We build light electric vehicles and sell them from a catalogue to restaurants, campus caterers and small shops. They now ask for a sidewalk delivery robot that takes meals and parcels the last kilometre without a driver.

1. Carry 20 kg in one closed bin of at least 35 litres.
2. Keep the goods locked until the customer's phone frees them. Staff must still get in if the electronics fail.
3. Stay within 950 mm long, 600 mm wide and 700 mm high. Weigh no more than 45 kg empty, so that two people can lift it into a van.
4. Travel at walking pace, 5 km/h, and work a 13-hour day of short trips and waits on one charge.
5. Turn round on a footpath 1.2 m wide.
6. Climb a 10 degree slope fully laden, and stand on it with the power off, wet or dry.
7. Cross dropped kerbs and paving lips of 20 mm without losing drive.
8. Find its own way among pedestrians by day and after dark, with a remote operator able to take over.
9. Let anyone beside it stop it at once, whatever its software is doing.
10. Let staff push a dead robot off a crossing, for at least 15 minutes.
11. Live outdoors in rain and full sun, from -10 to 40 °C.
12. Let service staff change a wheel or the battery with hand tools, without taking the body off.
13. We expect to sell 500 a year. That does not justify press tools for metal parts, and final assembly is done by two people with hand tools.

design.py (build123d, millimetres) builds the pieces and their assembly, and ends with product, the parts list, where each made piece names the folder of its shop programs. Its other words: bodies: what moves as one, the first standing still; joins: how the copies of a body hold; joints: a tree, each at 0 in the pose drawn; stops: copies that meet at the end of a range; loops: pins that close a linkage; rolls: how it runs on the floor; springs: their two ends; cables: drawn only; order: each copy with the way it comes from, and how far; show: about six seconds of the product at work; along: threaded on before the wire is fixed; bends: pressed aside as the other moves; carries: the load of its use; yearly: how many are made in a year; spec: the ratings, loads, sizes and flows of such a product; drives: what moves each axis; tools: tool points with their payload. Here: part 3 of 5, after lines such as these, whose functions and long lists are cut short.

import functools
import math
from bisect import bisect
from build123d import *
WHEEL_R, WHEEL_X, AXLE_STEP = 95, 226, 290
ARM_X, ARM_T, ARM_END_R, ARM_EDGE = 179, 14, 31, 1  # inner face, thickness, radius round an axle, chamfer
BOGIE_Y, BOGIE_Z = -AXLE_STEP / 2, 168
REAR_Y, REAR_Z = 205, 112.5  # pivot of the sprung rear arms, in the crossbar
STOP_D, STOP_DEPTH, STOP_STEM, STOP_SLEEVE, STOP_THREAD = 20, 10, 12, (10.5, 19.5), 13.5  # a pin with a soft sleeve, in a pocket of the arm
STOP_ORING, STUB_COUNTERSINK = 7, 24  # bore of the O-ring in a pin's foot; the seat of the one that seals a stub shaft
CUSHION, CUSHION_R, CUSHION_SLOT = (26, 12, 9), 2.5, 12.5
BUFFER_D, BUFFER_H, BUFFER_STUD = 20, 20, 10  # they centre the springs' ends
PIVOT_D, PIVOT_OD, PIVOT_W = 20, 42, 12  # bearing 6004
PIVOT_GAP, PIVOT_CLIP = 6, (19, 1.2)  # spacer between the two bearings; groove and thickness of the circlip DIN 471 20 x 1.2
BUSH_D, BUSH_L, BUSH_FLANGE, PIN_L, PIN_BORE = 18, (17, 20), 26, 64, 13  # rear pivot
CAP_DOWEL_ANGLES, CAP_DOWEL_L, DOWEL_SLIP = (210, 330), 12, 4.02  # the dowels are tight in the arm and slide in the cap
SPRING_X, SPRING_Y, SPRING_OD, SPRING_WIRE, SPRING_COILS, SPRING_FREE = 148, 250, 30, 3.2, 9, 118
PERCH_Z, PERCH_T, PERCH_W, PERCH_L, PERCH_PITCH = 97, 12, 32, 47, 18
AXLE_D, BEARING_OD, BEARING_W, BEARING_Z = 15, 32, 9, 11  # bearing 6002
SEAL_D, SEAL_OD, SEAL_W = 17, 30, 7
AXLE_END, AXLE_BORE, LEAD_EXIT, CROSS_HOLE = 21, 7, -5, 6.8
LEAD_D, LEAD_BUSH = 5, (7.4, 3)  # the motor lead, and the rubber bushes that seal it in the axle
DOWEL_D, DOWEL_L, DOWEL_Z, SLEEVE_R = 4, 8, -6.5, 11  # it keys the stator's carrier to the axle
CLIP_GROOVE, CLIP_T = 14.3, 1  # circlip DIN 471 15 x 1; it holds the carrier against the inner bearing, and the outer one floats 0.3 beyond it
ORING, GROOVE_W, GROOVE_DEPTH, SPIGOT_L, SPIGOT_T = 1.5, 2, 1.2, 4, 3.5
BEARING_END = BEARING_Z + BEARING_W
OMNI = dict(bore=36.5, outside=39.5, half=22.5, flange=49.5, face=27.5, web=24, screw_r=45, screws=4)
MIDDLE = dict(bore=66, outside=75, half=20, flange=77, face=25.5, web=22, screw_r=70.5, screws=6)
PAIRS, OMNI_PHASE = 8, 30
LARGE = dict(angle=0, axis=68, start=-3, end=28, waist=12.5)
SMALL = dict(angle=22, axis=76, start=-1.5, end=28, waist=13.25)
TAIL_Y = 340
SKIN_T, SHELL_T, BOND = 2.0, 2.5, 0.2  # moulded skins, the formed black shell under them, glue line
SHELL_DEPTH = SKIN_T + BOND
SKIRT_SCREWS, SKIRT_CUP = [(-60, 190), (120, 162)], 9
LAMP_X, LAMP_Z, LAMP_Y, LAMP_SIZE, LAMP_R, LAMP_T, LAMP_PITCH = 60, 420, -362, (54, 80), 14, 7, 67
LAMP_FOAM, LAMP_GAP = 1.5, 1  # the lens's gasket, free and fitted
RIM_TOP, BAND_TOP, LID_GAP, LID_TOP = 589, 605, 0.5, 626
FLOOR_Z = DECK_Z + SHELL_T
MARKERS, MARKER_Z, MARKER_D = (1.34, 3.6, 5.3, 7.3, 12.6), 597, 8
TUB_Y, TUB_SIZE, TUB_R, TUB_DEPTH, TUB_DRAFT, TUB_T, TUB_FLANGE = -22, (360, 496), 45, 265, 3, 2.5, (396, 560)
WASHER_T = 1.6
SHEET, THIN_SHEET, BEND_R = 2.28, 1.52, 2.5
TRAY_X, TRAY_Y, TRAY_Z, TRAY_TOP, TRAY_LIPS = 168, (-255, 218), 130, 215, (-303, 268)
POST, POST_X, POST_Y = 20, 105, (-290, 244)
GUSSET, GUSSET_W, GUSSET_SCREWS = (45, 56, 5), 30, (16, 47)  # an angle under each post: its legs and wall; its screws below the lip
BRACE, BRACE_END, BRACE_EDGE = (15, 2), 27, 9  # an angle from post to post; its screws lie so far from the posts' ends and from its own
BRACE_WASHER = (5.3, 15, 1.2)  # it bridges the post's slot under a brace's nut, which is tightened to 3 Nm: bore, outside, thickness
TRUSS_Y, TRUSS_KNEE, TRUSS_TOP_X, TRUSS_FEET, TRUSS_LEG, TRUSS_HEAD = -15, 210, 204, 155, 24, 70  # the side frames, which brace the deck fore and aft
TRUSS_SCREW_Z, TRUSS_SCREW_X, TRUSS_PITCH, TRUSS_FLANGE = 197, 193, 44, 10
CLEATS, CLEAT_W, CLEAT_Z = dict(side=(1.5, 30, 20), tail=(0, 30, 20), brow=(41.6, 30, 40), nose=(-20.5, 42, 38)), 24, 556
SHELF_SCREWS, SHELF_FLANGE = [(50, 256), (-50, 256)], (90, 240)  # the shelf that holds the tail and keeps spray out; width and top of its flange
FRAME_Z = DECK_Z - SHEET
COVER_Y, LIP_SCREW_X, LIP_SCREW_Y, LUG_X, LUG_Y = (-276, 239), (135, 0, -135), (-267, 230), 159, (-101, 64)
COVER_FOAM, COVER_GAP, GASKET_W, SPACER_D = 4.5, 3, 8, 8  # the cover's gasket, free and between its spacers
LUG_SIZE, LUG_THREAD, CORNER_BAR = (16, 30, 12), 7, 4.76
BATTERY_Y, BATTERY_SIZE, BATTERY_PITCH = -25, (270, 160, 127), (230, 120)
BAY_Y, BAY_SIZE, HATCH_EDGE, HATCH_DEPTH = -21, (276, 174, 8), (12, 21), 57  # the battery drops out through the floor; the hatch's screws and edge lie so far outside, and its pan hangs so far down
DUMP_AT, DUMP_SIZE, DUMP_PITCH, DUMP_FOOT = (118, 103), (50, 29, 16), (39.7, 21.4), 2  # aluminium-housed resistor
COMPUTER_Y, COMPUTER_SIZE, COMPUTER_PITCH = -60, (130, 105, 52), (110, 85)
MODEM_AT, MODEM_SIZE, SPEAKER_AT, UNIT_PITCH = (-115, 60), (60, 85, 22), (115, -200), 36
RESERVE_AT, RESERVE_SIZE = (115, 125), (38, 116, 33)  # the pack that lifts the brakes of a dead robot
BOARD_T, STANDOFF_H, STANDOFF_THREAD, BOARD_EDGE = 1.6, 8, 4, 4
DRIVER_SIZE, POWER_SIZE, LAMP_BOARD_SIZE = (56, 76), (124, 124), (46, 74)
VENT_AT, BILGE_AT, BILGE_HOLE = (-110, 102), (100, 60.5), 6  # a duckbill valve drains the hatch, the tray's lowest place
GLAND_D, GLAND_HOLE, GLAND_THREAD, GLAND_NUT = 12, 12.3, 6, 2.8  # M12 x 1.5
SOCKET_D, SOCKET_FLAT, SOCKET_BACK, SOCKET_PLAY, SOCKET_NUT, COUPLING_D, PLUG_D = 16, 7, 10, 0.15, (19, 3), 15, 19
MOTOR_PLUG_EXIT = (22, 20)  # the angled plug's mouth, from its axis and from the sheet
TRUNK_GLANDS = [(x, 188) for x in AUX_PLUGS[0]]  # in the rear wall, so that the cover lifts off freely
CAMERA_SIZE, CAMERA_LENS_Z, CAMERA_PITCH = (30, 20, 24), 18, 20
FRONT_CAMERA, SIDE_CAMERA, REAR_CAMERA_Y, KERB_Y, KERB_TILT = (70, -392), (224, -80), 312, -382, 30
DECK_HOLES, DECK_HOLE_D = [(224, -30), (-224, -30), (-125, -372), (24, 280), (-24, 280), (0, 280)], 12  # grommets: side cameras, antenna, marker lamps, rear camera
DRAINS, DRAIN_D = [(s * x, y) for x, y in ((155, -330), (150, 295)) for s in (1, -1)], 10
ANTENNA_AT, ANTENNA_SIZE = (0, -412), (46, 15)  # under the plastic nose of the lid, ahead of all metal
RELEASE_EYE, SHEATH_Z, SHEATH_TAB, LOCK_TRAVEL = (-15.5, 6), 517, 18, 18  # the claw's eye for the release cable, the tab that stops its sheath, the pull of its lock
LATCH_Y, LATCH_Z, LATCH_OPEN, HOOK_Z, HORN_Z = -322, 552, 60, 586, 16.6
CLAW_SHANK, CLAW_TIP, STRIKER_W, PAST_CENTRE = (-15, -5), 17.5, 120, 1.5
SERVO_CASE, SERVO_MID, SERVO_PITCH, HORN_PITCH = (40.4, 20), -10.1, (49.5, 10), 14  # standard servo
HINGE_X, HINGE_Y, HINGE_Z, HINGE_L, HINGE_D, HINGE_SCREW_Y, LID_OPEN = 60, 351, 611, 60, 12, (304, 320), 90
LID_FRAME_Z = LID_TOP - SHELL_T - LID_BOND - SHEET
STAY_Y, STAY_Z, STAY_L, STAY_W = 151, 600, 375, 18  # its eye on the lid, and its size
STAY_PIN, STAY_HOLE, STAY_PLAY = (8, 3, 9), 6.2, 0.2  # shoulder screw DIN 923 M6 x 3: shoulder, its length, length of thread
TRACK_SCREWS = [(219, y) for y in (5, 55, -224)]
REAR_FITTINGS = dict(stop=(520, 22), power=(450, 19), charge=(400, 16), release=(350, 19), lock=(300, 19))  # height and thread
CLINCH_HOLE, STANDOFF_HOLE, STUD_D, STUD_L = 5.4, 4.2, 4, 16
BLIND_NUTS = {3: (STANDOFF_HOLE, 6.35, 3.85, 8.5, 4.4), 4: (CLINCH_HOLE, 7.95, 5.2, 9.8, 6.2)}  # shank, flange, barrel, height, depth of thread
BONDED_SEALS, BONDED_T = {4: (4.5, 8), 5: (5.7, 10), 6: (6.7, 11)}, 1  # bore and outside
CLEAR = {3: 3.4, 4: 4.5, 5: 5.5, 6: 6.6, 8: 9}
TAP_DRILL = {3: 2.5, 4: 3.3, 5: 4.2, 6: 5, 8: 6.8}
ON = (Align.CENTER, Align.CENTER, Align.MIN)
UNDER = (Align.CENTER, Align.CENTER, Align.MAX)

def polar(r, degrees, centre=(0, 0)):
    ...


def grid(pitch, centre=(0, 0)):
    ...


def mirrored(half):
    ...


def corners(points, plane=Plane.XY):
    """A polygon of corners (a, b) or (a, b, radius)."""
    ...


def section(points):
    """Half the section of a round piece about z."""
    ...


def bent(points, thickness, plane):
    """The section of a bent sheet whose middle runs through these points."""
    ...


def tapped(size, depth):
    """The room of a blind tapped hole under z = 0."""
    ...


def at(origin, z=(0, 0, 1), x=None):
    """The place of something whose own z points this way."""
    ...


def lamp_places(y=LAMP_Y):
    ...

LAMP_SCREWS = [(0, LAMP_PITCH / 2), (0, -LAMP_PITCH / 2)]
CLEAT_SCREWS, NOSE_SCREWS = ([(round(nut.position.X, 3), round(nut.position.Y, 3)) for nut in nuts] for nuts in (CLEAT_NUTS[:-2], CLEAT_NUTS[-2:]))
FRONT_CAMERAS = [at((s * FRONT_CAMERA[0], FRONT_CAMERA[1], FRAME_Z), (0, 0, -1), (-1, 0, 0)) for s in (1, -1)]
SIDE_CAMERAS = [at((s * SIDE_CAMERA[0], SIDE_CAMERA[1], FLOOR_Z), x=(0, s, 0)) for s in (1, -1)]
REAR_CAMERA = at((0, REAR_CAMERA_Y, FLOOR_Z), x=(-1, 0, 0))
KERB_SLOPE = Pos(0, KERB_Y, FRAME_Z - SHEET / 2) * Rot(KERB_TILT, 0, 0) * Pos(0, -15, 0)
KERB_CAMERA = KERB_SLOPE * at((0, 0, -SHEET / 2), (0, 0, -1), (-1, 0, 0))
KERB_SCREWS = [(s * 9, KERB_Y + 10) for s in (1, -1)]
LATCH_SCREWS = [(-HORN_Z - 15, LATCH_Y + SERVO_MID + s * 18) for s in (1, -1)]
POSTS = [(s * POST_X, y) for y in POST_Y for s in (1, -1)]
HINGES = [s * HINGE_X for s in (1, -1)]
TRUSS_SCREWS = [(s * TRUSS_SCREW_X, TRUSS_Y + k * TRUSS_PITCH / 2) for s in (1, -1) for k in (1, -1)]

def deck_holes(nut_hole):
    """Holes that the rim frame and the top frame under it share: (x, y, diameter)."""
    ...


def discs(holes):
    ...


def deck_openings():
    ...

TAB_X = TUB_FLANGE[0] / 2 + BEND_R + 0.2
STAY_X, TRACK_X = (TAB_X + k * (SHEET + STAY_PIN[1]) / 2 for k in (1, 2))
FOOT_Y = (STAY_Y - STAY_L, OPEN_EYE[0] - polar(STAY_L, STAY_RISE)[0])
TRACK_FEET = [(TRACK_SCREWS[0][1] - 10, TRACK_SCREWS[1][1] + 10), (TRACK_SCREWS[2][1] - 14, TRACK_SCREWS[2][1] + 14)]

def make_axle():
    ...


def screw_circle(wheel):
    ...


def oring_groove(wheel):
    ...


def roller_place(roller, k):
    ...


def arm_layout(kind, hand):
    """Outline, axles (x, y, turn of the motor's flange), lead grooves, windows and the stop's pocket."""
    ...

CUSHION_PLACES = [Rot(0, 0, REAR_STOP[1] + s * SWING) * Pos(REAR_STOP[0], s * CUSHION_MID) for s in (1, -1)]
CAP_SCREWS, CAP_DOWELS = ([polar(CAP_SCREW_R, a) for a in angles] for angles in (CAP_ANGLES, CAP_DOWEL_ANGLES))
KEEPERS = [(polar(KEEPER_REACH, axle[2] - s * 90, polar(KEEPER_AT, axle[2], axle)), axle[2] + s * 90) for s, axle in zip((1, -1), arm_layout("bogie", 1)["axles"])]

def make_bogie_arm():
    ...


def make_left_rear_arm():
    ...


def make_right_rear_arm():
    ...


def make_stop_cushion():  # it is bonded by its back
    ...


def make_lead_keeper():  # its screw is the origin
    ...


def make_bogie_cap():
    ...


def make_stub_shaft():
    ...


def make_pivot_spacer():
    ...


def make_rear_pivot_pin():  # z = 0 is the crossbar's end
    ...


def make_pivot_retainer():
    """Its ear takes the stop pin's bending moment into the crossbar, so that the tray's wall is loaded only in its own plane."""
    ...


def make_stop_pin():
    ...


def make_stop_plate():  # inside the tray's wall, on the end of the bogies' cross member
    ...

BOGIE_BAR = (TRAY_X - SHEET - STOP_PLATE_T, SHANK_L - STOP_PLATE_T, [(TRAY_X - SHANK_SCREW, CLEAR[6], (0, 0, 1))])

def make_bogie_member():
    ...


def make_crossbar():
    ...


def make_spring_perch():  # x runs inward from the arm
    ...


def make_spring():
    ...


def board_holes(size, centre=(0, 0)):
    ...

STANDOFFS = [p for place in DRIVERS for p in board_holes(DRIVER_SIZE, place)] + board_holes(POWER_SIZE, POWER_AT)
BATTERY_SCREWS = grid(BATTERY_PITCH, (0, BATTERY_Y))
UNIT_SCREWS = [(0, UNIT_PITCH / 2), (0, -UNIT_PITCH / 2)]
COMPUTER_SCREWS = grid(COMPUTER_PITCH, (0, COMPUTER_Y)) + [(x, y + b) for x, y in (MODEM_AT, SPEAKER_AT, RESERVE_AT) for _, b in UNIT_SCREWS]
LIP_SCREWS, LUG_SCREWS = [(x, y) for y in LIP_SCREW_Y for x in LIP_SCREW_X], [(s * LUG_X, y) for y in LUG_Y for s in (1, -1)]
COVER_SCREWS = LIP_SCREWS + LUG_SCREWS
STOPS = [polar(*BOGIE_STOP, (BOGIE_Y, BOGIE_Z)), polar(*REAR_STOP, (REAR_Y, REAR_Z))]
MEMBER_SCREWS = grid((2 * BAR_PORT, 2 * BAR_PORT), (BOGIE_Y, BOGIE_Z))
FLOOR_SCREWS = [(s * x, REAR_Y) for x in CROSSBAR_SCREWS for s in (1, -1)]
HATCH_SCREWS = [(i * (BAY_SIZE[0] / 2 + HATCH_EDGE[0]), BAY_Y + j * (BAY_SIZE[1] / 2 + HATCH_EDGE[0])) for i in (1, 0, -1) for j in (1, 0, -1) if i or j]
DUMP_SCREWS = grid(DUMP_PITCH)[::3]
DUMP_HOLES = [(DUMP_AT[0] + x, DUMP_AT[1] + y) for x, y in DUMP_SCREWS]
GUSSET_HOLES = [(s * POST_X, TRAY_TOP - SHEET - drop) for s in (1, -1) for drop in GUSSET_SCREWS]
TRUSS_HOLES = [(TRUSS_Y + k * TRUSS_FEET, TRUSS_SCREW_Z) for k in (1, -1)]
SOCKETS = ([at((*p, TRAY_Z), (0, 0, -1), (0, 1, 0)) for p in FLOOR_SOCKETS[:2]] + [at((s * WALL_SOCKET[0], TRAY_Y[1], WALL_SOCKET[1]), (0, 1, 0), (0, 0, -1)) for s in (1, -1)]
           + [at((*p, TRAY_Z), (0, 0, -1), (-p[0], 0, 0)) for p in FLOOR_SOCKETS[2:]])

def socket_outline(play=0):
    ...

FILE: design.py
def make_tray():
    """Each hole into it is closed by a blind fastener, a bonded seal, an O-ring or a sealed fitting."""
    x, (front, rear), z, top, t = TRAY_X - SHEET / 2, TRAY_Y, TRAY_Z + SHEET / 2, TRAY_TOP - SHEET / 2, SHEET / 2
    flat_x, flat_y = TRAY_X - SHEET - BEND_R, (rear - front) / 2 - SHEET - BEND_R
    with BuildPart() as pan_part:
        extrude(bent([(-x, TRAY_TOP), (-x, z), (x, z), (x, TRAY_TOP)], SHEET, Plane.XZ.offset(-(front + rear) / 2)), amount=flat_y, both=True)
        extrude(bent([(TRAY_LIPS[0], top), (front + t, top), (front + t, z), (rear - t, z), (rear - t, top), (TRAY_LIPS[1], top)], SHEET, Plane.YZ), amount=flat_x, both=True)
        with BuildSketch(Plane.XY.offset(TRAY_Z)):
            add(discs([(*p, STANDOFF_HOLE) for p in STANDOFFS] + [(*p, CLINCH_HOLE) for p in HATCH_SCREWS] + [(*p, CLEAR[6]) for p in FLOOR_SCREWS]))
            add(discs([(*VENT_AT, GLAND_HOLE)] + [(*p, STANDOFF_HOLE) for p in DUMP_HOLES]))
            with Locations((0, BAY_Y)):
                RectangleRounded(*BAY_SIZE)
        extrude(amount=SHEET, dir=(0, 0, 1), mode=Mode.SUBTRACT)
        lips = [(*p, CLEAR[6]) for p in POSTS] + [(*p, CLINCH_HOLE) for p in LIP_SCREWS] + [(s * SPRING_X, SPRING_Y, CLEAR[6]) for s in (1, -1)]
        extrude(Plane.XY.offset(TRAY_TOP) * discs(lips + [(*p, CLEAR[4]) for p in NOSE_SCREWS + SHELF_SCREWS]), amount=-SHEET, mode=Mode.SUBTRACT)
        walls = [(BOGIE_Y, BOGIE_Z, PIVOT_D + 0.3)] + [(*p, CLEAR[5]) for p in MEMBER_SCREWS] + [(*p, CLEAR[6]) for p in STOPS] + [(*p, CLINCH_HOLE) for p in SKIRT_SCREWS + TRUSS_HOLES]
        extrude(Plane.YZ * discs(walls), amount=TRAY_X, both=True, mode=Mode.SUBTRACT)
        extrude(Plane.XZ * discs([(*p, CLEAR[5]) for p in GUSSET_HOLES]), amount=-front, both=True, mode=Mode.SUBTRACT)
        extrude(Plane.XZ.offset(-rear) * discs([(*p, GLAND_HOLE) for p in TRUNK_GLANDS]), amount=SHEET, mode=Mode.SUBTRACT)
        for place in SOCKETS:
            extrude(place * socket_outline(SOCKET_PLAY), amount=-SHEET, mode=Mode.SUBTRACT)
    return pan_part.part


def bay_outline(more):
    return BAY_SIZE[0] + 2 * more, BAY_SIZE[1] + 2 * more, BAY_SIZE[2] + min(more, GASKET_W)


def make_battery_hatch():
    """A pan: a flat rim and a flat floor, welded to a wall that is folded from one strip. The rim's underside is z = 0."""
    with BuildPart() as hatch:
        with BuildSketch():
            with Locations((0, BAY_Y)):
                RectangleRounded(*bay_outline(HATCH_EDGE[1]))
                RectangleRounded(*BAY_SIZE, mode=Mode.SUBTRACT)
            add(discs([(*p, CLEAR[4]) for p in HATCH_SCREWS]), mode=Mode.SUBTRACT)
        extrude(amount=THIN_SHEET, dir=(0, 0, 1))
        with BuildSketch(Plane.XY.offset(-HATCH_DEPTH)):
            with Locations((0, BAY_Y)):
                RectangleRounded(BAY_SIZE[0] + 2 * THIN_SHEET, BAY_SIZE[1] + 2 * THIN_SHEET, BEND_R + THIN_SHEET)
        extrude(amount=HATCH_DEPTH, dir=(0, 0, 1))
        with BuildSketch(Plane.XY.offset(THIN_SHEET - HATCH_DEPTH)):
            with Locations((0, BAY_Y)):
                RectangleRounded(BAY_SIZE[0], BAY_SIZE[1], BEND_R)
        extrude(amount=HATCH_DEPTH - THIN_SHEET, dir=(0, 0, 1), mode=Mode.SUBTRACT)
        floor_holes = discs([(*p, CLEAR[5]) for p in BATTERY_SCREWS] + [(*BILGE_AT, BILGE_HOLE)])
        extrude(Plane.XY.offset(-HATCH_DEPTH) * floor_holes, amount=THIN_SHEET, dir=(0, 0, 1), mode=Mode.SUBTRACT)
    return hatch.part


HATCH_GASKET = [bay_outline(GASKET_W - 0.5), bay_outline(0)]


def make_hatch_gasket():
    with BuildPart() as gasket:
        with BuildSketch():
            RectangleRounded(*HATCH_GASKET[0])
            RectangleRounded(*HATCH_GASKET[1], mode=Mode.SUBTRACT)
        extrude(amount=COVER_FOAM)
    return gasket.part


def make_corner_bar():  # it closes the notch that the bends leave at a corner of the tray
    with BuildPart() as bar:
        Box(CORNER_BAR, CORNER_BAR, TRAY_TOP - TRAY_Z, align=ON)
    return bar.part


LUG_BACK = TRAY_X - SHEET - BOND / 2 - LUG_X


def make_cover_lug():  # its screw is the origin
    with BuildPart() as lug:
        with Locations((LUG_BACK - LUG_SIZE[0] / 2, 0)):
            Box(*LUG_SIZE, align=UNDER)
        add(tapped(4, LUG_THREAD), mode=Mode.SUBTRACT)
    return lug.part


def make_tray_cover():
    with BuildPart() as lid:
        with BuildSketch():
            add(corners(mirrored([(TRAY_X, y, 4) for y in COVER_Y])))
            with Locations(*POSTS[2:]):
                RectangleRounded(POST + 5, POST + 5, 3, mode=Mode.SUBTRACT)
            add(discs([(*p, CLEAR[4]) for p in COVER_SCREWS + COMPUTER_SCREWS]), mode=Mode.SUBTRACT)
        extrude(amount=THIN_SHEET, dir=(0, 0, 1))
    return lid.part


def gasket_outlines():
    """Outside and inside of the cover's gasket, as corners: a band on the walls and lips, with a pad round each screw."""
    pad = TRAY_X - LUG_X
    front, rear, side, ear = LIP_SCREW_Y[0] + pad, LIP_SCREW_Y[1] - pad, TRAY_X - GASKET_W, LIP_SCREW_X[0]

    def end(edge, way):
        near, far = edge + way * GASKET_W, edge + way * 2 * pad
        return [(pad, far, 3), (pad, near, 2), (ear - pad, near, 2), (ear - pad, far, 3), (ear + pad, far, 3), (ear + pad, near, 2), (TRAY_X, near, 3)]

    pads = [corner for y in LUG_Y for corner in ((side, y - pad, 2), (LUG_X - pad, y - pad, 3), (LUG_X - pad, y + pad, 3), (side, y + pad, 2))]
    return mirrored(end(front, -1) + end(rear, 1)[::-1]), mirrored([(side, front, 3), *pads, (side, rear, 3)])


def make_cover_gasket():
    outside, inside = gasket_outlines()
    with BuildPart() as gasket:
        with BuildSketch():
            add(corners(outside))
            add(corners(inside), mode=Mode.SUBTRACT)
            add(discs([(*p, SPACER_D) for p in COVER_SCREWS]), mode=Mode.SUBTRACT)
        extrude(amount=COVER_FOAM, dir=(0, 0, 1))
    return gasket.part


POST_L, POST_THREAD = FRAME_Z - TRAY_TOP, 16


def post_profile():
    """A 20 x 20 slotted extrusion with a screw port."""
    with BuildSketch() as sketch:
        RectangleRounded(POST, POST, 1.5)
        Circle(TAP_DRILL[6] / 2, mode=Mode.SUBTRACT)
        with PolarLocations(0, 4):
            add(corners([(4.6, -3.4), (6.7, -5.5), (8.2, -5.5), (8.2, -3.1), (11, -3.1), (11, 3.1), (8.2, 3.1), (8.2, 5.5), (6.7, 5.5), (4.6, 3.4)]), mode=Mode.SUBTRACT)
    return sketch.sketch


def make_post():
    with BuildPart() as post:
        extrude(post_profile(), amount=POST_L)
        with Locations(at((0, 0, 0), (0, 0, -1)), (0, 0, POST_L)):
            Hole(3, POST_THREAD)
        extrude(Plane.XZ * discs([(0, z, CLEAR[5]) for z in (BRACE_END, POST_L - BRACE_END)]), amount=POST, both=True, mode=Mode.SUBTRACT)
    return post.part


def gusset_profile():
    """The heel is the origin, and is rounded to clear the lip's bend."""
    reach, drop, wall = GUSSET
    return corners([(0, 0, BEND_R + 0.5), (0, -drop), (wall, -drop), (wall, -wall, 4), (reach, -wall), (reach, 0)])


POST_REACH = (TRAY_Y[0] - POST_Y[0], POST_Y[1] - TRAY_Y[1])

def gusset(reach):
    with BuildPart() as angle:
        extrude(Plane.YZ * gusset_profile(), amount=GUSSET_W / 2, both=True)
        with Locations((0, reach)):
            Hole(CLEAR[6] / 2)
        extrude(Plane.XZ * discs([(0, -drop, CLEAR[5]) for drop in GUSSET_SCREWS]), amount=GUSSET[2], both=True, mode=Mode.SUBTRACT)
    return angle.part


def make_front_gusset():
    return gusset(POST_REACH[0])


def make_rear_gusset():
    return gusset(POST_REACH[1])


BRACE_RUN = (2 * POST_X, POST_L - 2 * BRACE_END)
BRACE_HOLES = [(s * math.hypot(*BRACE_RUN) / 2, sum(BRACE) / 2) for s in (1, -1)]


def make_brace():
    leg, wall = BRACE
    with BuildPart() as angle:
        extrude(corners([(0, 0), (leg, 0), (leg, wall), (wall, wall), (wall, leg), (0, leg)], Plane.YZ), amount=BRACE_HOLES[0][0] + BRACE_EDGE, both=True)
        with Locations(*BRACE_HOLES):
            Hole(CLEAR[5] / 2)
    return angle.part


TRUSS_RUN = (TRUSS_TOP_X - TRAY_X - THIN_SHEET / 2, FRAME_Z - THIN_SHEET / 2 - TRUSS_KNEE)
TRUSS_L, TRUSS_LEAN = math.hypot(*TRUSS_RUN), math.degrees(math.atan2(*TRUSS_RUN))
TRUSS_UPRIGHT = Pos(0, 0, THIN_SHEET / 2) * Rot(-TRUSS_LEAN, 0, 0)  # within the side frame: y is upright and z level, from the knee
TRUSS_NUTS = [TRUSS_UPRIGHT * at((k * TRUSS_PITCH / 2, TRUSS_RUN[1] - THIN_SHEET / 2, TRUSS_SCREW_X - TRAY_X - THIN_SHEET / 2), (0, -1, 0)) for k in (1, -1)]


def make_side_frame():
    """Two flanged legs that meet under the deck. It lies on its inner face, with the knees of its feet on y = 0."""
    t, outside, inside = THIN_SHEET / 2, TRUSS_FEET + TRUSS_LEG / 2, TRUSS_FEET - TRUSS_LEG / 2
    low, high = Vector(outside, 14), Vector(TRUSS_HEAD / 2, TRUSS_L - 20)
    fork, along = low + (high - low) * 0.92 - Vector(TRUSS_LEG, 0), (high - low).normalized()
    with BuildPart() as frame:
        extrude(corners(mirrored([(fork.X, fork.Y, 6), (inside, low.Y), (inside, 4), (outside, 4), (low.X, low.Y), (high.X, high.Y), (high.X, TRUSS_L - 8)])), amount=THIN_SHEET, dir=(0, 0, 1))
        extrude(bent([(TRUSS_L - 10, t), (TRUSS_L, t), polar(20, -90 - TRUSS_LEAN, (TRUSS_L, t))], THIN_SHEET, Plane.YZ), amount=TRUSS_HEAD / 2, both=True)
        for s in (1, -1):
            extrude(bent([(6, t), (0, t), polar(22, 180 - TRUSS_LEAN, (0, t))], THIN_SHEET, Plane.YZ.offset(s * TRUSS_FEET)), amount=TRUSS_LEG / 2, both=True)
            middle, out = low + (high - low) * 0.58, Vector(s * along.Y, -along.X)
            edge = Plane((s * middle.X, middle.Y, 0), x_dir=out, z_dir=out.cross(Vector(0, 0, 1)))
            extrude(bent([(-2, t), (BEND_R + t + 0.5, t), (BEND_R + t + 0.5, TRUSS_FLANGE)], THIN_SHEET, edge), amount=0.37 * (high - low).length, both=True)
        with Locations(*[TRUSS_UPRIGHT * Pos(s * TRUSS_FEET, TRUSS_SCREW_Z - TRUSS_KNEE) for s in (1, -1)]):
            Cylinder(CLEAR[4] / 2, 2 * THIN_SHEET, mode=Mode.SUBTRACT)
        with Locations(*TRUSS_NUTS):
            Cylinder(CLINCH_HOLE / 2, 3 * THIN_SHEET, mode=Mode.SUBTRACT)
    return frame.part


FRAME_WINDOWS = [(s * x, y, d) for x, y, d in ((75, -345, 50), (76, 277, 32)) for s in (1, -1)]  # they lighten it


def make_top_frame():
    x = TUB_FLANGE[0] / 2 + 4
    with BuildPart() as frame:
        with BuildSketch():
            add(corners(mirrored([(92, FRONT_CAMERA[1] - 16, 10), (125, -312, 20), (x, -300, 30), (x, 256, 30), (122, 268, 20), (118, HINGE_SCREW_Y[1] + 8, 10)])))
            for start, end in TRACK_FEET:
                add(corners([(x - 5, start), (TRACK_SCREWS[0][0] + 8, start, 5), (TRACK_SCREWS[0][0] + 8, end, 5), (x - 5, end)]))
            for a, b in CLEAT_SCREWS[:4]:
                add(corners([(math.copysign(reach, a), b + s * CLEAT_W / 2, radius) for reach, s, radius in ((x - 5, -1, 0), (abs(a) + 8, -1, 5), (abs(a) + 8, 1, 5), (x - 5, 1, 0))][::1 if a > 0 else -1]))
            add(deck_openings(), mode=Mode.SUBTRACT)
            add(discs(deck_holes(CLINCH_HOLE) + [(*p, CLEAR[6]) for p in POSTS] + [(*p, CLEAR[4]) for p in TRUSS_SCREWS] + [(*p, DECK_HOLE_D + 6) for p in DECK_HOLES[3:]]), mode=Mode.SUBTRACT)
            add(discs(FRAME_WINDOWS), mode=Mode.SUBTRACT)
        extrude(amount=SHEET, dir=(0, 0, 1))
    return frame.part


def make_kerb_bracket():
    z = FRAME_Z - SHEET / 2
    with BuildPart() as bracket:
        extrude(bent([(KERB_Y + 17, z), (KERB_Y, z), polar(27, 180 + KERB_TILT, (KERB_Y, z))], SHEET, Plane.YZ), amount=CAMERA_SIZE[0] / 2 + 2, both=True)
        with Locations(*[(*p, FRAME_Z) for p in KERB_SCREWS]):
            Hole(CLINCH_HOLE / 2, SHEET)
        with Locations(*[KERB_SLOPE * Pos(s * CAMERA_PITCH / 2, 0) for s in (1, -1)]):
            Cylinder(CLEAR[3] / 2, SHEET + 1, mode=Mode.SUBTRACT)
    return bracket.part


SERVO = at((-HORN_Z, LATCH_Y, LATCH_Z), (1, 0, 0), (0, 1, 0))
SERVO_SCREWS = grid(SERVO_PITCH, (SERVO_MID, 0))
SHEATH_AT = (SHEET + 1, LATCH_Y + RELEASE_EYE[0])


def make_latch_bracket():
    x, z = -HORN_Z - SHEET / 2, FRAME_Z - SHEET / 2
    with BuildPart() as bracket:
        extrude(bent([(x, LATCH_Z - 16), (x, z), (x - 22, z)], SHEET, Plane.XZ.offset(-LATCH_Y - SERVO_MID)), amount=30, both=True)
        tab = SHEATH_Z + SHEET / 2
        extrude(bent([(SHEATH_AT[0] + 8, tab), (x, tab), (x, LATCH_Z - 15)], SHEET, Plane.XZ.offset(-SHEATH_AT[1])), amount=SHEATH_TAB / 2, both=True)
        with Locations(*[(*p, FRAME_Z) for p in LATCH_SCREWS]):
            Hole(CLINCH_HOLE / 2, SHEET)
        with Locations((*SHEATH_AT, SHEATH_Z + SHEET)):
            Hole(CLEAR[5] / 2, SHEET)
        with Locations(SERVO):
            with Locations((SERVO_MID, 0)):
                Box(SERVO_CASE[0] + 0.5, SERVO_CASE[1] + 0.5, SHEET, align=UNDER, mode=Mode.SUBTRACT)
            with Locations(*SERVO_SCREWS):
                Hole(CLEAR[3] / 2, SHEET)
    return bracket.part


def make_claw():
    """The hook's straight edge draws the lid down the last 3.5 mm, and ends past centre; if the lid is pulled, the disc bears on the top frame and spares the servo."""
    hook, (back, throat) = HOOK_Z - LATCH_Z + 0.15, CLAW_SHANK
    with BuildPart() as claw:
        with BuildSketch():
            Circle(FRAME_Z - LATCH_Z - 0.5)
            add(corners([(back, 0), (throat, 0), (throat, hook, 1), (CLAW_TIP, hook, 0.8), (CLAW_TIP, hook + 2.5, 0.8), (0, hook + 9, 10), (back, hook + 9, 8)]))
            add(discs([(s * HORN_PITCH / 2, 0, CLEAR[3]) for s in (1, -1)] + [(*RELEASE_EYE, CLEAR[3])]), mode=Mode.SUBTRACT)
        extrude(amount=SHEET, dir=(0, 0, 1))
    return claw.part


RISER = (HINGE_SCREW_Y[1] - HINGE_SCREW_Y[0] + 12, 20, BAND_TOP - FLOOR_Z)


def make_hinge_riser():
    with BuildPart() as riser:
        Box(RISER[1], RISER[0], RISER[2], align=ON)
        with GridLocations(0, HINGE_SCREW_Y[1] - HINGE_SCREW_Y[0], 1, 2):
            Hole(CLEAR[4] / 2)
    return riser.part


def board(size, holes, radius=2):
    with BuildPart() as laminate:
        with BuildSketch():
            RectangleRounded(*size, radius)
            add(discs([(*p, 3.2) for p in holes]), mode=Mode.SUBTRACT)
        extrude(amount=BOARD_T)
    return laminate.part


def make_driver_board():
    return board(DRIVER_SIZE, board_holes(DRIVER_SIZE))


def make_power_board():
    return board(POWER_SIZE, board_holes(POWER_SIZE))


def make_lamp_board():
    return board(LAMP_BOARD_SIZE, LAMP_SCREWS, LAMP_R - 3)


def make_battery():
    with BuildPart() as pack:
        Box(*BATTERY_SIZE, align=ON)
        fillet(pack.edges().filter_by(Axis.Z), 10)
        chamfer(pack.edges().group_by(Axis.Z)[-1], 3)
        with Locations(*[at((*p, 0), (0, 0, -1)) for p in grid(BATTERY_PITCH)]):
            Hole(2.5, 10)
        with Locations((0, BATTERY_SIZE[1] / 2, 45 + HATCH_DEPTH)):
            Box(50, 12, 14)
    return pack.part


def make_computer():
    with BuildPart() as unit:
        Box(*COMPUTER_SIZE, align=ON)
        with Locations((0, 0, COMPUTER_SIZE[2])):
            with GridLocations(8, 0, 15, 1):
                Box(5, COMPUTER_SIZE[1], 22, align=UNDER, mode=Mode.SUBTRACT)
        with Locations(*[at((*p, 0), (0, 0, -1)) for p in grid(COMPUTER_PITCH)]):
            Hole(2, 9)
        with Locations((0, 0, 15)):
            with GridLocations(36, COMPUTER_SIZE[1], 3, 2):
                Box(14, 10, 10)
    return unit.part


def make_modem():
    with BuildPart() as unit:
        Box(*MODEM_SIZE, align=ON)
        fillet(unit.edges().filter_by(Axis.Z), 5)
        with Locations(at((0, -MODEM_SIZE[1] / 2, 14), (0, -1, 0))):
            Cylinder(5, 9, align=ON)  # sealed twin coaxial socket
        with Locations(*UNIT_SCREWS):
            Hole(2, 9)
    return unit.part


def make_reserve_pack():
    with BuildPart() as pack:
        Box(*RESERVE_SIZE, align=ON)
        fillet(pack.edges().filter_by(Axis.Z), 8)
        with Locations(*[at((*p, 0), (0, 0, -1)) for p in UNIT_SCREWS]):
            Hole(2, 9)
    return pack.part


def make_antenna():
    return round_part([(0, 0), (ANTENNA_SIZE[0] / 2, 0), (ANTENNA_SIZE[0] / 2, ANTENNA_SIZE[1], 4), (0, ANTENNA_SIZE[1])])


LID_SENSOR = (14, 23, 6)


def make_lid_sensor():
    with BuildPart() as sensor:
        Box(*LID_SENSOR, align=UNDER)
    return sensor.part


def make_lid_magnet():
    return round_part([(0, 0), (5, 0), (5, 3), (0, 3)])


def make_dump_resistor():
    with BuildPart() as resistor:
        Box(*DUMP_SIZE[:2], DUMP_FOOT, align=ON)
        Box(DUMP_SIZE[0], 14, DUMP_SIZE[2], align=ON)
        with Locations(at((0, 0, DUMP_SIZE[2] / 2), (1, 0, 0))):
            Cylinder(1.5, DUMP_SIZE[0] + 20)
        with Locations(*DUMP_SCREWS):
            Hole(1.6)
    return resistor.part


def make_speaker():
    with BuildPart() as unit:
        revolve(section([(0, 0), (28, 0), (28, 24, 1), (24, 24), (8, 17), (0, 19)]), Axis.Z)
        with Locations(*UNIT_SCREWS):
            Hole(2, 9)
    return unit.part


def make_camera():  # it stands on z = 0 and looks along -y
    with BuildPart() as camera:
        Box(*CAMERA_SIZE, align=ON)
        fillet(camera.edges().filter_by(Axis.Z), 2)
        with Locations(at((0, -CAMERA_SIZE[1] / 2, CAMERA_LENS_Z), (0, -1, 0))):
            Cylinder(5.8, 8, align=ON)  # M12 lens
        with Locations(*[at((s * CAMERA_PITCH / 2, 0, 0), (0, 0, -1)) for s in (1, -1)]):
            Hole(1.5, 9)
    return camera.part


def make_marker_lamp():
    with BuildPart() as lamp:
        revolve(corners([(0, -12), (MARKER_D / 2, -12), (MARKER_D / 2, 0.3), (5, 0.3), (5, 3, 2.4), (0, 3)], Plane.XZ), Axis.Z)
    return lamp.part


def make_tail_led():
    with BuildPart() as lamp:
        Cylinder(MARKER_D / 2, 14, align=UNDER)
    return lamp.part


def make_servo_case():  # the ears' underside is z = 0
    with BuildPart() as case:
        with Locations((SERVO_MID, 0, 10)):
            Box(*SERVO_CASE, 36.7, align=UNDER)
        with Locations((SERVO_MID, 0, 0)):
            Box(54.5, SERVO_CASE[1], 2.5, align=ON)
        Cylinder(6.5, 11.6, align=ON)
        with Locations(*SERVO_SCREWS):
            Hole(2.2)
        with Locations((0, 0, 11.6)):
            Hole(3.05, 4)
    return case.part


def make_servo_horn():  # with the output shaft, whose spline and screw are left off
    with BuildPart() as horn:
        revolve(section([(0, 7.7), (3, 7.7), (3, 11.8), (10, 11.8), (10, HORN_Z), (0, HORN_Z)]), Axis.Z)
        with GridLocations(HORN_PITCH, 0, 2, 1):
            Hole(1.5)
    return horn.part


def hinge_leaf(side, z0, z1):
    """Half of the friction hinge, about its pin along x: a barrel and a flag that points forward."""
    with BuildPart() as leaf:
        with BuildSketch(Plane.YZ.offset(side * 0.1)):
            Circle(HINGE_D / 2)
            add(corners([(HINGE_SCREW_Y[0] - HINGE_Y - 7, z0), (0, z0), (0, z1), (HINGE_SCREW_Y[0] - HINGE_Y - 7, z1)]))
        extrude(amount=side * (HINGE_L / 2 - 0.1))
        with Locations(*[(side * HINGE_L / 4, y - HINGE_Y) for y in HINGE_SCREW_Y]):
            Hole(CLEAR[4] / 2)
        with Locations(at((-1, 0, 0), (1, 0, 0))):
            Cylinder(3 + 0.02 * (side > 0), HINGE_L / 2 - 3, align=ON, mode=Mode.SUBTRACT if side > 0 else Mode.ADD)
    return leaf.part


HINGE_FLAG, HINGE_NUT_Z = 4, HINGE_Z + 2


def make_hinge_fixed_leaf():
    return hinge_leaf(-1, BAND_TOP - HINGE_Z, BAND_TOP - HINGE_Z + HINGE_FLAG)


def make_hinge_moving_leaf():
    return hinge_leaf(1, HINGE_NUT_Z - HINGE_Z, LID_FRAME_Z - HINGE_Z)


def panel_fitting(d, collar, deep, recess):
    """A threaded body for a panel hole, with its collar on z = 0."""
    with BuildPart() as body:
        revolve(section([(0, -deep), (d / 2 - 1, -deep), (d / 2 - 1, -14), (d / 2, -14), (d / 2, 0), (d / 2 + 3.5, 0), (d / 2 + 3.5, collar, 1), (d / 2 - 2, collar), (d / 2 - 2, collar - recess), (0, collar - recess)]), Axis.Z)
    return body.part


def panel_nut(d):
    with BuildPart() as nut:
        with BuildSketch():
            RegularPolygon(d / 2 + 3, 6, major_radius=False)
            Circle(d / 2, mode=Mode.SUBTRACT)
        extrude(amount=-4)
    return nut.part


STOP_TRAVEL = 5


def make_stop_button_body():  # its contact blocks, which clip on behind the panel, are drawn as a round
    return panel_fitting(REAR_FITTINGS["stop"][1], 11, 47, 12)


def make_stop_button_head():
    with BuildPart() as head:
        revolve(corners([(0, STOP_TRAVEL), (8.9, STOP_TRAVEL), (8.9, 20), (15, 20, 1), (15, 39, 8), (0, 39)], Plane.XZ), Axis.Z)
    return head.part


def make_stop_button_nut():
    return panel_nut(REAR_FITTINGS["stop"][1])


def make_power_switch():
    return panel_fitting(REAR_FITTINGS["power"][1], 2.5, 35, 0.6)


def make_power_switch_nut():
    return panel_nut(REAR_FITTINGS["power"][1])


def make_charge_socket():
    return panel_fitting(REAR_FITTINGS["charge"][1], 6, 22, 9)


def make_charge_socket_nut():
    return panel_nut(REAR_FITTINGS["charge"][1])


def make_release_switch():
    return panel_fitting(REAR_FITTINGS["release"][1], 4, 35, 1)


def make_release_switch_nut():
    return panel_nut(REAR_FITTINGS["release"][1])


LOCK_COLLAR, LOCK_DEEP, LOCK_CORE, ADJUSTER = 3, 38, 30, (12, 10)  # the adjuster's thread and head


def make_lid_lock_body():
    return panel_fitting(REAR_FITTINGS["lock"][1], LOCK_COLLAR, LOCK_DEEP, LOCK_CORE)


def make_lid_lock_core():  # its key frees it, and it pulls out with the cable
    with BuildPart() as core:
        with Locations((0, 0, LOCK_COLLAR)):
            Cylinder(REAR_FITTINGS["lock"][1] / 2 - 2.1, LOCK_CORE - 0.1, align=UNDER)
            Box(2.3, 7, 18, align=UNDER, mode=Mode.SUBTRACT)
    return core.part


def make_lid_lock_nut():
    return panel_nut(REAR_FITTINGS["lock"][1])


def make_cable_adjuster():  # its head takes the sheath's end
    length, head = ADJUSTER
    return round_part([(1, -length), (2.5, -length, 0.5), (2.5, 0), (4.5, 0), (4.5, head), (2.6, head), (2.6, 3), (1, 3)])


def make_buffer():
    with BuildPart() as buffer:
        revolve(section([(0, -BUFFER_STUD), (3, -BUFFER_STUD, 0.6), (3, 0), (BUFFER_D / 2, 0), (BUFFER_D / 2, BUFFER_H, 1), (0, BUFFER_H)]), Axis.Z)
    return buffer.part


def make_stop_sleeve():
    return round_part([(STOP_STEM / 2, STOP_SLEEVE[0]), (STOP_D / 2, STOP_SLEEVE[0]), (STOP_D / 2, STOP_SLEEVE[1]), (STOP_STEM / 2, STOP_SLEEVE[1])])


def make_lead_bush():
    return round_part([(LEAD_D / 2, 0), (LEAD_BUSH[0] / 2, 0, 0.3), (LEAD_BUSH[0] / 2, LEAD_BUSH[1], 0.3), (LEAD_D / 2, LEAD_BUSH[1])])


def make_gland():
    with BuildPart() as gland:
        revolve(section([(0, -GLAND_THREAD), (GLAND_D / 2, -GLAND_THREAD, 0.7), (GLAND_D / 2, 0), (6.7, 0), (6.7, 19, 2.5), (0, 19)]), Axis.Z)
        with BuildSketch(Plane.XY, Plane.XY.offset(5.6)):
            RegularPolygon(7, 6, major_radius=False)
        extrude(amount=4.6)
        Hole(3.25)
    return gland.part


def thin_nut(d, flats, high):
    with BuildPart() as nut:
        with BuildSketch():
            RegularPolygon(flats / 2, 6, major_radius=False)
            Circle(d / 2, mode=Mode.SUBTRACT)
        extrude(amount=-high)
    return nut.part


def make_gland_nut():
    return thin_nut(GLAND_D, 15, GLAND_NUT)


def make_socket_nut():
    return thin_nut(SOCKET_D, *SOCKET_NUT)


def make_bilge_valve():  # its lips hang under the hatch
    r = BILGE_HOLE / 2
    return round_part([(1.5, 0.6), (r + 1, 0.6), (r + 1, 0), (r, 0), (r, -THIN_SHEET), (r + 0.8, -THIN_SHEET), (1, -9), (0, -9), (0, -8), (1.5, -3)])


def make_vent():
    return round_part([(0, -GLAND_THREAD), (GLAND_D / 2, -GLAND_THREAD, 0.7), (GLAND_D / 2, 0), (7.5, 0), (7.5, 7, 1), (0, 7)])


SOCKET_BARREL = (3, 13)


def make_motor_socket():  # its flange and seal lie on the outside of the sheet
    r, (flange, mouth) = COUPLING_D / 2, SOCKET_BARREL
    with BuildPart() as body:
        revolve(section([(0, 0), (SOCKET_D / 2 + 2.5, 0), (SOCKET_D / 2 + 2.5, flange - 0.5), (r, flange - 0.5), (r, mouth, 0.5), (0, mouth)]), Axis.Z)
        extrude(socket_outline(), amount=-SOCKET_BACK)
    return body.part


def make_motor_plug():  # the coupling nut is drawn as one with the body
    r, (flange, mouth), (reach, high) = COUPLING_D / 2, SOCKET_BARREL, MOTOR_PLUG_EXIT
    with BuildPart() as body:
        revolve(section([(0, mouth), (r, mouth), (r, flange), (PLUG_D / 2, flange, 0.5), (PLUG_D / 2, mouth + 1), (r + 1, mouth + 1), (r + 1, high + 7, 2), (0, high + 7)]), Axis.Z)
        with Locations(at((0, 0, high), (1, 0, 0))):
            Cylinder(5.5, reach, align=ON)
    return body.part


def make_grommet():
    r = DECK_HOLE_D / 2
    return round_part([(1.5, 1.5), (r + 2, 1.5, 0.5), (r + 2, 0), (r, 0), (r, -SHELL_T), (r + 1, -SHELL_T), (r - 1.5, -SHELL_T - 3), (1.5, -SHELL_T - 3)])


DRAIN_L = 18


def make_drain():
    r = DRAIN_D / 2
    return round_part([(3, 0.6), (r + 2, 0.6), (r + 2, 0), (r, 0), (r, -5), (r - 1, -5), (r - 1, -DRAIN_L, 0.4), (3, -DRAIN_L)])


# ---------------------------------------------------------------- standard parts
def round_part(points):
    with BuildPart() as part:
        revolve(section(points), Axis.Z)
    return part.part


def inner_ring(bore, shoulder, width):
    return round_part([(bore / 2, 0, 0.3), (shoulder / 2, 0), (shoulder / 2, width), (bore / 2, width, 0.3)])


def outer_ring(shoulder, outside, width):
    """With balls and seals, which stand back from the faces."""
    r, lip = shoulder / 2 + 0.03, outside / 2 - 2.7
    return round_part([(r, 0.3), (lip, 0.3), (lip, 0), (outside / 2, 0, 0.3), (outside / 2, width, 0.3), (lip, width), (lip, width - 0.3), (r, width - 0.3)])


def make_wheel_bearing_inner():
    return inner_ring(AXLE_D, 20.4, BEARING_W)


def make_wheel_bearing_outer():
    return outer_ring(20.4, BEARING_OD, BEARING_W)


def make_pivot_bearing_inner():
    return inner_ring(PIVOT_D, 27, PIVOT_W)


def make_pivot_bearing_outer():
    return outer_ring(27, PIVOT_OD, PIVOT_W)


def make_flanged_bush():
    r, out = BUSH_D / 2, PIVOT_D / 2
    return round_part([(r, 1 - BUSH_L[0]), (out, 1 - BUSH_L[0], 0.3), (out, 0), (BUSH_FLANGE / 2, 0), (BUSH_FLANGE / 2, 1), (r, 1, 0.5)])


def make_plain_bush():
    return round_part([(BUSH_D / 2, 0), (PIVOT_D / 2, 0, 0.3), (PIVOT_D / 2, BUSH_L[1], 0.3), (BUSH_D / 2, BUSH_L[1])])


def make_shaft_seal():  # the air side is z = 0
    r, out = SEAL_D / 2, SEAL_OD / 2
    return round_part([(out, 0, 0.5), (out, SEAL_W, 0.5), (out - 1.7, SEAL_W), (out - 1.7, 2), (r + 2.1, 2), (r + 2.4, 6.5), (r + 1.5, 6.5), (r, 5), (r + 1.4, 2), (r + 1.5, 0)])


def circlip(groove, thickness, band):
    with BuildPart() as clip:
        with BuildSketch():
            with Locations((0.3, 0)):
                Circle(groove / 2 + band)
            with Locations((-groove / 2 - 1.5, 0)):
                RectangleRounded(4, 8, 1.5)
            Circle(groove / 2, mode=Mode.SUBTRACT)
            with Locations((-groove / 2, 0)):
                Rectangle(10, 1.5, mode=Mode.SUBTRACT)
        extrude(amount=thickness)
    return clip.part


def make_circlip():
    return circlip(CLIP_GROOVE, CLIP_T, 1.9)


def make_pivot_circlip():
    return circlip(*PIVOT_CLIP, 2.3)


def oring(bore):
    with BuildPart() as cord:
        Torus((bore + ORING) / 2, ORING / 2)
    return cord.part


ORINGS = {"Omni O-ring": 2 * (OMNI["bore"] - ORING), "Middle O-ring": 2 * (MIDDLE["bore"] - ORING), "Stop O-ring": STOP_ORING, "Stub O-ring": PIVOT_D}


def make_oring(name):
    return oring(ORINGS[name])


HEADS = {"ISO4762": {3: (5.5, 3, 2.5), 4: (7, 4, 3), 5: (8.5, 5, 4), 6: (10, 6, 5)}, "ISO7380": {3: (5.7, 1.65, 2), 4: (7.6, 2.2, 2.5), 5: (9.5, 2.75, 3), 6: (10.5, 3.3, 4), 8: (14, 4.4, 5)}}


def screw(standard, d, length):
    head, high, key = HEADS[standard][d]
    top = [(head / 2, high, 0.3)] if standard == "ISO4762" else [(head / 2, 0.15 * high), (0.4 * head, 0.65 * high), (0.62 * key, high)]
    with BuildPart() as part:
        revolve(section([(0, -length), (d / 2, -length, 0.1 * d), (d / 2, 0), (head / 2, 0), *top, (0, high)]), Axis.Z)
        with BuildSketch(Plane.XY.offset(high)):
            RegularPolygon(key / 2, 6, major_radius=False)
        extrude(amount=-0.6 * high, mode=Mode.SUBTRACT)
    return part.part


SCREWS = {"Flange screw": ("ISO4762", 6, 12), "Omni screw": ("ISO4762", 4, 55), "Rim screw": ("ISO4762", 4, 50), "Brake screw": ("ISO4762", 3, 20), "Cap screw": ("ISO4762", 4, 25),
          "Perch screw": ("ISO4762", 5, 20), "Pivot screw": ("ISO7380", 8, 16), "Member screw": ("ISO7380", 5, 20), "Shank screw": ("ISO7380", 6, 25), "Crossbar screw": ("ISO7380", 6, 10),
          "Post screw": ("ISO7380", 6, 20), "Tub screw": ("ISO7380", 4, 10), "Battery screw": ("ISO7380", 5, 10), "Board screw": ("ISO7380", 3, 5), "Camera screw": ("ISO7380", 3, 10),
          "Panel screw": ("ISO7380", 4, 8), "Deck screw": ("ISO7380", 4, 10), "Hinge screw": ("ISO4762", 4, 40), "Cover screw": ("ISO7380", 4, 10),
          "Stop screw": ("ISO7380", 6, 16), "Servo screw": ("ISO7380", 3, 10), "Horn screw": ("ISO7380", 3, 6), "Plate screw": ("ISO7380", 6, 20), "Retainer screw": ("ISO7380", 5, 16),
          "Keeper screw": ("ISO7380", 3, 6), "Gusset screw": ("ISO7380", 5, 16), "Brace screw": ("ISO7380", 5, 30), "Top screw": ("ISO7380", 6, 16), "Frame screw": ("ISO7380", 4, 8),
          "Cleat screw": ("ISO7380", 4, 10), "Lip screw": ("ISO7380", 4, 8), "Hatch screw": ("ISO7380", 4, 10), "Resistor screw": ("ISO7380", 3, 8)}


def make_screw(name):
    return screw(*SCREWS[name])


def make_lamp_screw():
    return round_part([(0, -13), (0.3, -13), (1.45, -10.7), (1.45, 0), (2.75, 0), (2.75, 2.4, 1), (0, 2.4)])


def make_stay_pin():  # the shoulder seats on z = 0
    d, shoulder, length = STAY_PIN
    with BuildPart() as pin:
        revolve(section([(0, -length), (3, -length, 0.6), (3, 0), (d / 2, 0), (d / 2, shoulder), (6.5, shoulder), (6.5, shoulder + 3.1, 0.6), (0, shoulder + 3.1)]), Axis.Z)
        with Locations((0, 0, shoulder + 3.1)):
            Box(14, 1.6, 1.9, align=UNDER, mode=Mode.SUBTRACT)
    return pin.part


def make_dowel(length=DOWEL_L):
    return round_part([(0, 0), (DOWEL_D / 2, 0, 0.4), (DOWEL_D / 2, length, 0.4), (0, length)])


def make_stud():
    return round_part([(0, 0), (STUD_D / 2, 0), (STUD_D / 2, STUD_L, 0.45), (0, STUD_L)])


def make_spacer():
    return round_part([(2.15, 0), (SPACER_D / 2, 0), (SPACER_D / 2, COVER_GAP), (2.15, COVER_GAP)])


def make_stop_washer():
    return round_part([(3.2, 0), (6, 0), (6, WASHER_T), (3.2, WASHER_T)])


def make_bonded_seal(d):  # steel ring and rubber lip are drawn as one
    bore, outside = (size / 2 for size in BONDED_SEALS[d])
    return round_part([(bore, 0), (outside, 0), (outside, BONDED_T), (bore, BONDED_T)])


def make_pivot_washer():
    return round_part([(4.2, 0), (12, 0), (12, 2), (4.2, 2)])


def make_brace_washer():
    bore, outside, thickness = BRACE_WASHER
    return round_part([(bore / 2, 0), (outside / 2, 0), (outside / 2, thickness), (bore / 2, thickness)])


def lock_nut(d, flats, hexagon, high):
    with BuildPart() as nut:
        with BuildSketch():
            RegularPolygon(flats / 2, 6, major_radius=False)
        extrude(amount=hexagon)
        Cylinder(0.46 * flats, high, align=ON)
        Hole(d / 2)
    return nut.part


def make_lock_nut():
    return lock_nut(6, 10, 5.2, 7)


def make_brace_nut():
    return lock_nut(5, 8, 4.7, 6.2)


def make_stud_nut():
    return lock_nut(4, 7, 3, 5)


def make_servo_nut():
    return lock_nut(3, 5.5, 2.4, 4)


def make_clinch_nut():
    return round_part([(2, -0.9), (CLINCH_HOLE / 2, -0.9), (CLINCH_HOLE / 2, 0), (3.95, 0), (3.95, 2), (2, 2)])


def make_blind_nut(d):
    shank, flange, barrel, high, depth = BLIND_NUTS[d]
    return round_part([(d / 2, -0.9), (shank / 2, -0.9), (shank / 2, 0), (flange / 2, 0), (flange / 2, 2), (barrel / 2, 2), (barrel / 2, high, 0.5), (0, high), (0, depth), (d / 2, depth)])


def make_standoff():  # blind; the head that sinks into the sheet is left off
    floor = STANDOFF_H - STANDOFF_THREAD
    return round_part([(0, 0), (STANDOFF_HOLE / 2, 0), (STANDOFF_HOLE / 2, STANDOFF_H), (1.5, STANDOFF_H), (1.5, floor), (0, floor)])


# ---------------------------------------------------------------- where everything stands
SIDES = (1, -1)
DOWN, FLIP = (0, 0, -1), Rot(180, 0, 0)


def beside(s, x, y, z):
    """A place on side s whose z points outward and whose y points up."""
    return at((s * x, y, z), (s, 0, 0), (0, s, 0))


def on(places, *offsets):
    """Each offset (a point or a place) within each of the places."""
    return [place * (offset if isinstance(offset, Location) else Pos(*offset)) for place in places for offset in offsets]


def level(points, z, way=(0, 0, 1)):
    return [at((x, y, z), way) for x, y in points]


def placed(piece, places):
    return [place * piece for place in places]


BOGIES = [beside(s, ARM_X, BOGIE_Y, BOGIE_Z) for s in SIDES]
REAR_ARMS = [beside(s, ARM_X, REAR_Y, REAR_Z) for s in SIDES]
ARMS = BOGIES + REAR_ARMS
# The wheels are counted front left, front right, rear left, rear right, middle left, middle right.
WHEEL_ARM = [0, 1, 2, 3, 0, 1]
WHEEL_AXLE = [arm_layout(kind, s)["axles"][k] for kind, s, k in (("bogie", 1, 1), ("bogie", -1, 0), ("rear", 1, 0), ("rear", -1, 0), ("bogie", 1, 0), ("bogie", -1, 1))]
WHEELS = [ARMS[k] * Pos(x, y, WHEEL_X - ARM_X) for k, (x, y, _) in zip(WHEEL_ARM, WHEEL_AXLE)]
HUBS = [wheel * Rot(0, 0, axle[2]) for wheel, axle in zip(WHEELS, WHEEL_AXLE)]
OMNIS, MIDDLES = on(WHEELS[:4], Rot(0, 0, OMNI_PHASE)), WHEELS[4:]
LARGE_ROLLERS, SMALL_ROLLERS = (on(OMNIS, *[roller_place(roller, k) for k in range(PAIRS)]) for roller in (LARGE, SMALL))
WHEEL_BEARINGS = on(WHEELS, (0, 0, -BEARING_END), (0, 0, BEARING_Z))
PIVOT_BEARINGS = on(BOGIES, (0, 0, ARM_T - PIVOT_W), (0, 0, ARM_T + PIVOT_GAP))
PIVOT_WASHERS = on(REAR_ARMS, (0, 0, ARM_T))
LEAD_KEEPERS = on(BOGIES, *[at((*p, 0), DOWN, (*polar(1, turn), 0)) for p, turn in KEEPERS])
CROSSBAR_ENDS = on(REAR_ARMS, (0, 0, TRAY_X - ARM_X))
PERCHES = [at((s * ARM_X, SPRING_Y, PERCH_Z), x=(-s, 0, 0)) for s in SIDES]
SPRINGS = [(s * SPRING_X, SPRING_Y) for s in SIDES]
LIP_Z, COVER_UNDER, BOARD_Z = TRAY_TOP - SHEET, TRAY_TOP + COVER_GAP, TRAY_Z + STANDOFF_H
COVER_Z = COVER_UNDER + THIN_SHEET

CORNERS = grid((2 * TRAY_X - CORNER_BAR, TRAY_Y[1] - TRAY_Y[0] - CORNER_BAR), (0, sum(TRAY_Y) / 2))
STOP_PINS = [beside(s, TRAY_X, *p) for p in STOPS for s in SIDES]
STAY_PINS = [beside(1, TAB_X + SHEET, STAY_Y, STAY_Z), beside(1, STAY_X + SHEET, FOOT_Y[0], STAY_Z)]
LENSES = on(lamp_places(), (0, 0, LAMP_GAP))
GLANDS = [at((x, TRAY_Y[1], z), (0, 1, 0)) for x, z in TRUNK_GLANDS]
HATCH_Z = TRAY_Z - COVER_GAP
GUSSETS = [at((s * POST_X, y, LIP_Z), x=(k, 0, 0)) for y, k in zip(TRAY_Y, (-1, 1)) for s in SIDES]
BRACES = [at((0, y + k * POST / 2, TRAY_TOP + POST_L / 2), (0, k, 0), (BRACE_RUN[0], 0, BRACE_RUN[1])) * Pos(0, -sum(BRACE) / 2) for y, k in zip(POST_Y, (-1, 1))]
SIDE_FRAMES = [beside(s, TRAY_X + THIN_SHEET / 2, TRUSS_Y, TRUSS_KNEE) * TRUSS_UPRIGHT.inverse() for s in SIDES]
VENT = at((*VENT_AT, TRAY_Z), DOWN)
HINGE_PINS = [Pos(x, HINGE_Y, HINGE_Z) for x in HINGES]
FITTINGS = {name: at((0, TAIL_Y - SHELL_DEPTH, z), (0, 1, 0), (1, 0, 0)) for name, (z, _) in REAR_FITTINGS.items()}
SHEATH_STOP = at((*SHEATH_AT, SHEATH_Z), DOWN)
# The seats of the screws that pass through the tray's skin; each has a bonded seal under its head.
MEMBER_SEATS, GUSSET_SEATS = [beside(s, TRAY_X, *p) for s in SIDES for p in MEMBER_SCREWS], on(GUSSETS, *[at((0, -SHEET, -drop), (0, -1, 0)) for drop in GUSSET_SCREWS])
FLOOR_SEATS, BATTERY_SEATS, UNIT_SEATS = level(FLOOR_SCREWS, TRAY_Z + SHEET), level(BATTERY_SCREWS, HATCH_Z - HATCH_DEPTH - THIN_SHEET, DOWN), level(COMPUTER_SCREWS, COVER_UNDER, DOWN)
ON_SEAL = (0, 0, BONDED_T)
CAMERAS = FRONT_CAMERAS + SIDE_CAMERAS + [REAR_CAMERA, KERB_CAMERA]
CAMERA_GRIPS = [SHELL_T + SHEET] * 2 + [SHELL_T] * 2 + [SHELL_T + SHEET, SHEET]


def oring_places(wheels, wheel):
    return on(wheels, *[(0, 0, s * sum(oring_groove(wheel)[1:]) / 2) for s in (-1, 1)])


def motor_screws(wheels, wheel):
    return on(wheels, *level(screw_circle(wheel), -wheel["face"], DOWN))


if __name__ == "__main__":
    assembly = Compound(children=[
        Pos() * make_tray(),  # Tray-1
        *placed(make_corner_bar(), level(CORNERS, TRAY_Z)),  # Corner bar
        *placed(make_cover_lug(), [at((x, y, TRAY_TOP), x=(x, 0, 0)) for x, y in LUG_SCREWS]),  # Cover lug
        Pos(0, 0, COVER_UNDER) * make_tray_cover(),  # Tray cover-1
        Pos(0, 0, COVER_UNDER - COVER_FOAM) * make_cover_gasket(),  # Cover gasket-1
        Pos(0, BOGIE_Y, BOGIE_Z) * make_bogie_member(),  # Bogie member-1
        Pos(0, REAR_Y, REAR_Z) * make_crossbar(),  # Crossbar-1
        *placed(make_post(), level(POSTS, TRAY_TOP)),  # Post
        *placed(make_front_gusset(), GUSSETS[:2]),  # Front gusset
        *placed(make_rear_gusset(), GUSSETS[2:]),  # Rear gusset
        *placed(make_brace(), BRACES),  # Brace
        *placed(make_side_frame(), SIDE_FRAMES),  # Side frame
        *placed(make_stop_plate(), [at((s * BOGIE_BAR[0], BOGIE_Y, BOGIE_Z), (s, 0, 0), (0, 1, 0)) for s in SIDES]),  # Stop plate
        Pos(0, 0, HATCH_Z - THIN_SHEET) * make_battery_hatch(),  # Battery hatch-1
        Pos(0, BAY_Y, HATCH_Z) * make_hatch_gasket(),  # Hatch gasket-1
        *placed(make_stub_shaft(), on(BOGIES, (0, 0, TRAY_X - ARM_X))),  # Stub shaft
        *placed(make_rear_pivot_pin(), CROSSBAR_ENDS),  # Rear pivot pin
        *placed(make_pivot_retainer(), CROSSBAR_ENDS),  # Pivot retainer
        *placed(make_flanged_bush(), CROSSBAR_ENDS),  # Flanged bush
        *placed(make_plain_bush(), on(CROSSBAR_ENDS, (0, 0, -PIN_L - 1))),  # Plain bush
        *placed(make_bogie_arm(), BOGIES),  # Bogie arm
        REAR_ARMS[0] * make_left_rear_arm(),  # Left rear arm-1
        REAR_ARMS[1] * make_right_rear_arm(),  # Right rear arm-1
        *placed(make_bogie_cap(), on(BOGIES, (0, 0, ARM_T))),  # Bogie cap
        *placed(make_pivot_bearing_inner(), PIVOT_BEARINGS),  # Pivot bearing inner ring
        *placed(make_pivot_bearing_outer(), PIVOT_BEARINGS),  # Pivot bearing outer ring
        *placed(make_pivot_washer(), PIVOT_WASHERS),  # Pivot washer
        *placed(make_pivot_spacer(), on(BOGIES, (0, 0, ARM_T))),  # Pivot spacer
        *placed(make_pivot_circlip(), on(BOGIES, (0, 0, ARM_T + PIVOT_GAP + PIVOT_W))),  # Pivot circlip
        *placed(make_dowel(CAP_DOWEL_L), on(BOGIES, *level(CAP_DOWELS, ARM_T - CAP_DOWEL_L / 2))),  # Cap dowel
        *placed(make_lead_keeper(), LEAD_KEEPERS),  # Lead keeper
        *placed(make_spring_perch(), PERCHES),  # Spring perch
        *placed(make_spring(), level(SPRINGS, PERCH_Z + PERCH_T)),  # Spring
        *placed(make_buffer(), level(SPRINGS, LIP_Z, DOWN) + level(SPRINGS, PERCH_Z + PERCH_T)),  # Buffer
        *placed(make_stop_pin(), STOP_PINS),  # Stop pin
        *placed(make_stop_sleeve(), STOP_PINS),  # Stop sleeve
        *placed(make_stop_cushion(), on(REAR_ARMS, *[place * Pos(0, 0, STOP_DEPTH - CUSHION[2]) for place in CUSHION_PLACES])),  # Stop cushion
        *placed(make_oring("Stop O-ring"), on(STOP_PINS, (0, 0, GROOVE_DEPTH / 2))),  # Stop O-ring
        *placed(make_oring("Stub O-ring"), on(BOGIES, (0, 0, TRAY_X - SHEET - GROOVE_DEPTH / 2 - ARM_X))),  # Stub O-ring

        *placed(make_axle(), HUBS),  # Axle
        *placed(make_dowel(), on(HUBS, at((-AXLE_BORE / 2 - 0.1, 0, DOWEL_Z), (-1, 0, 0)))),  # Dowel
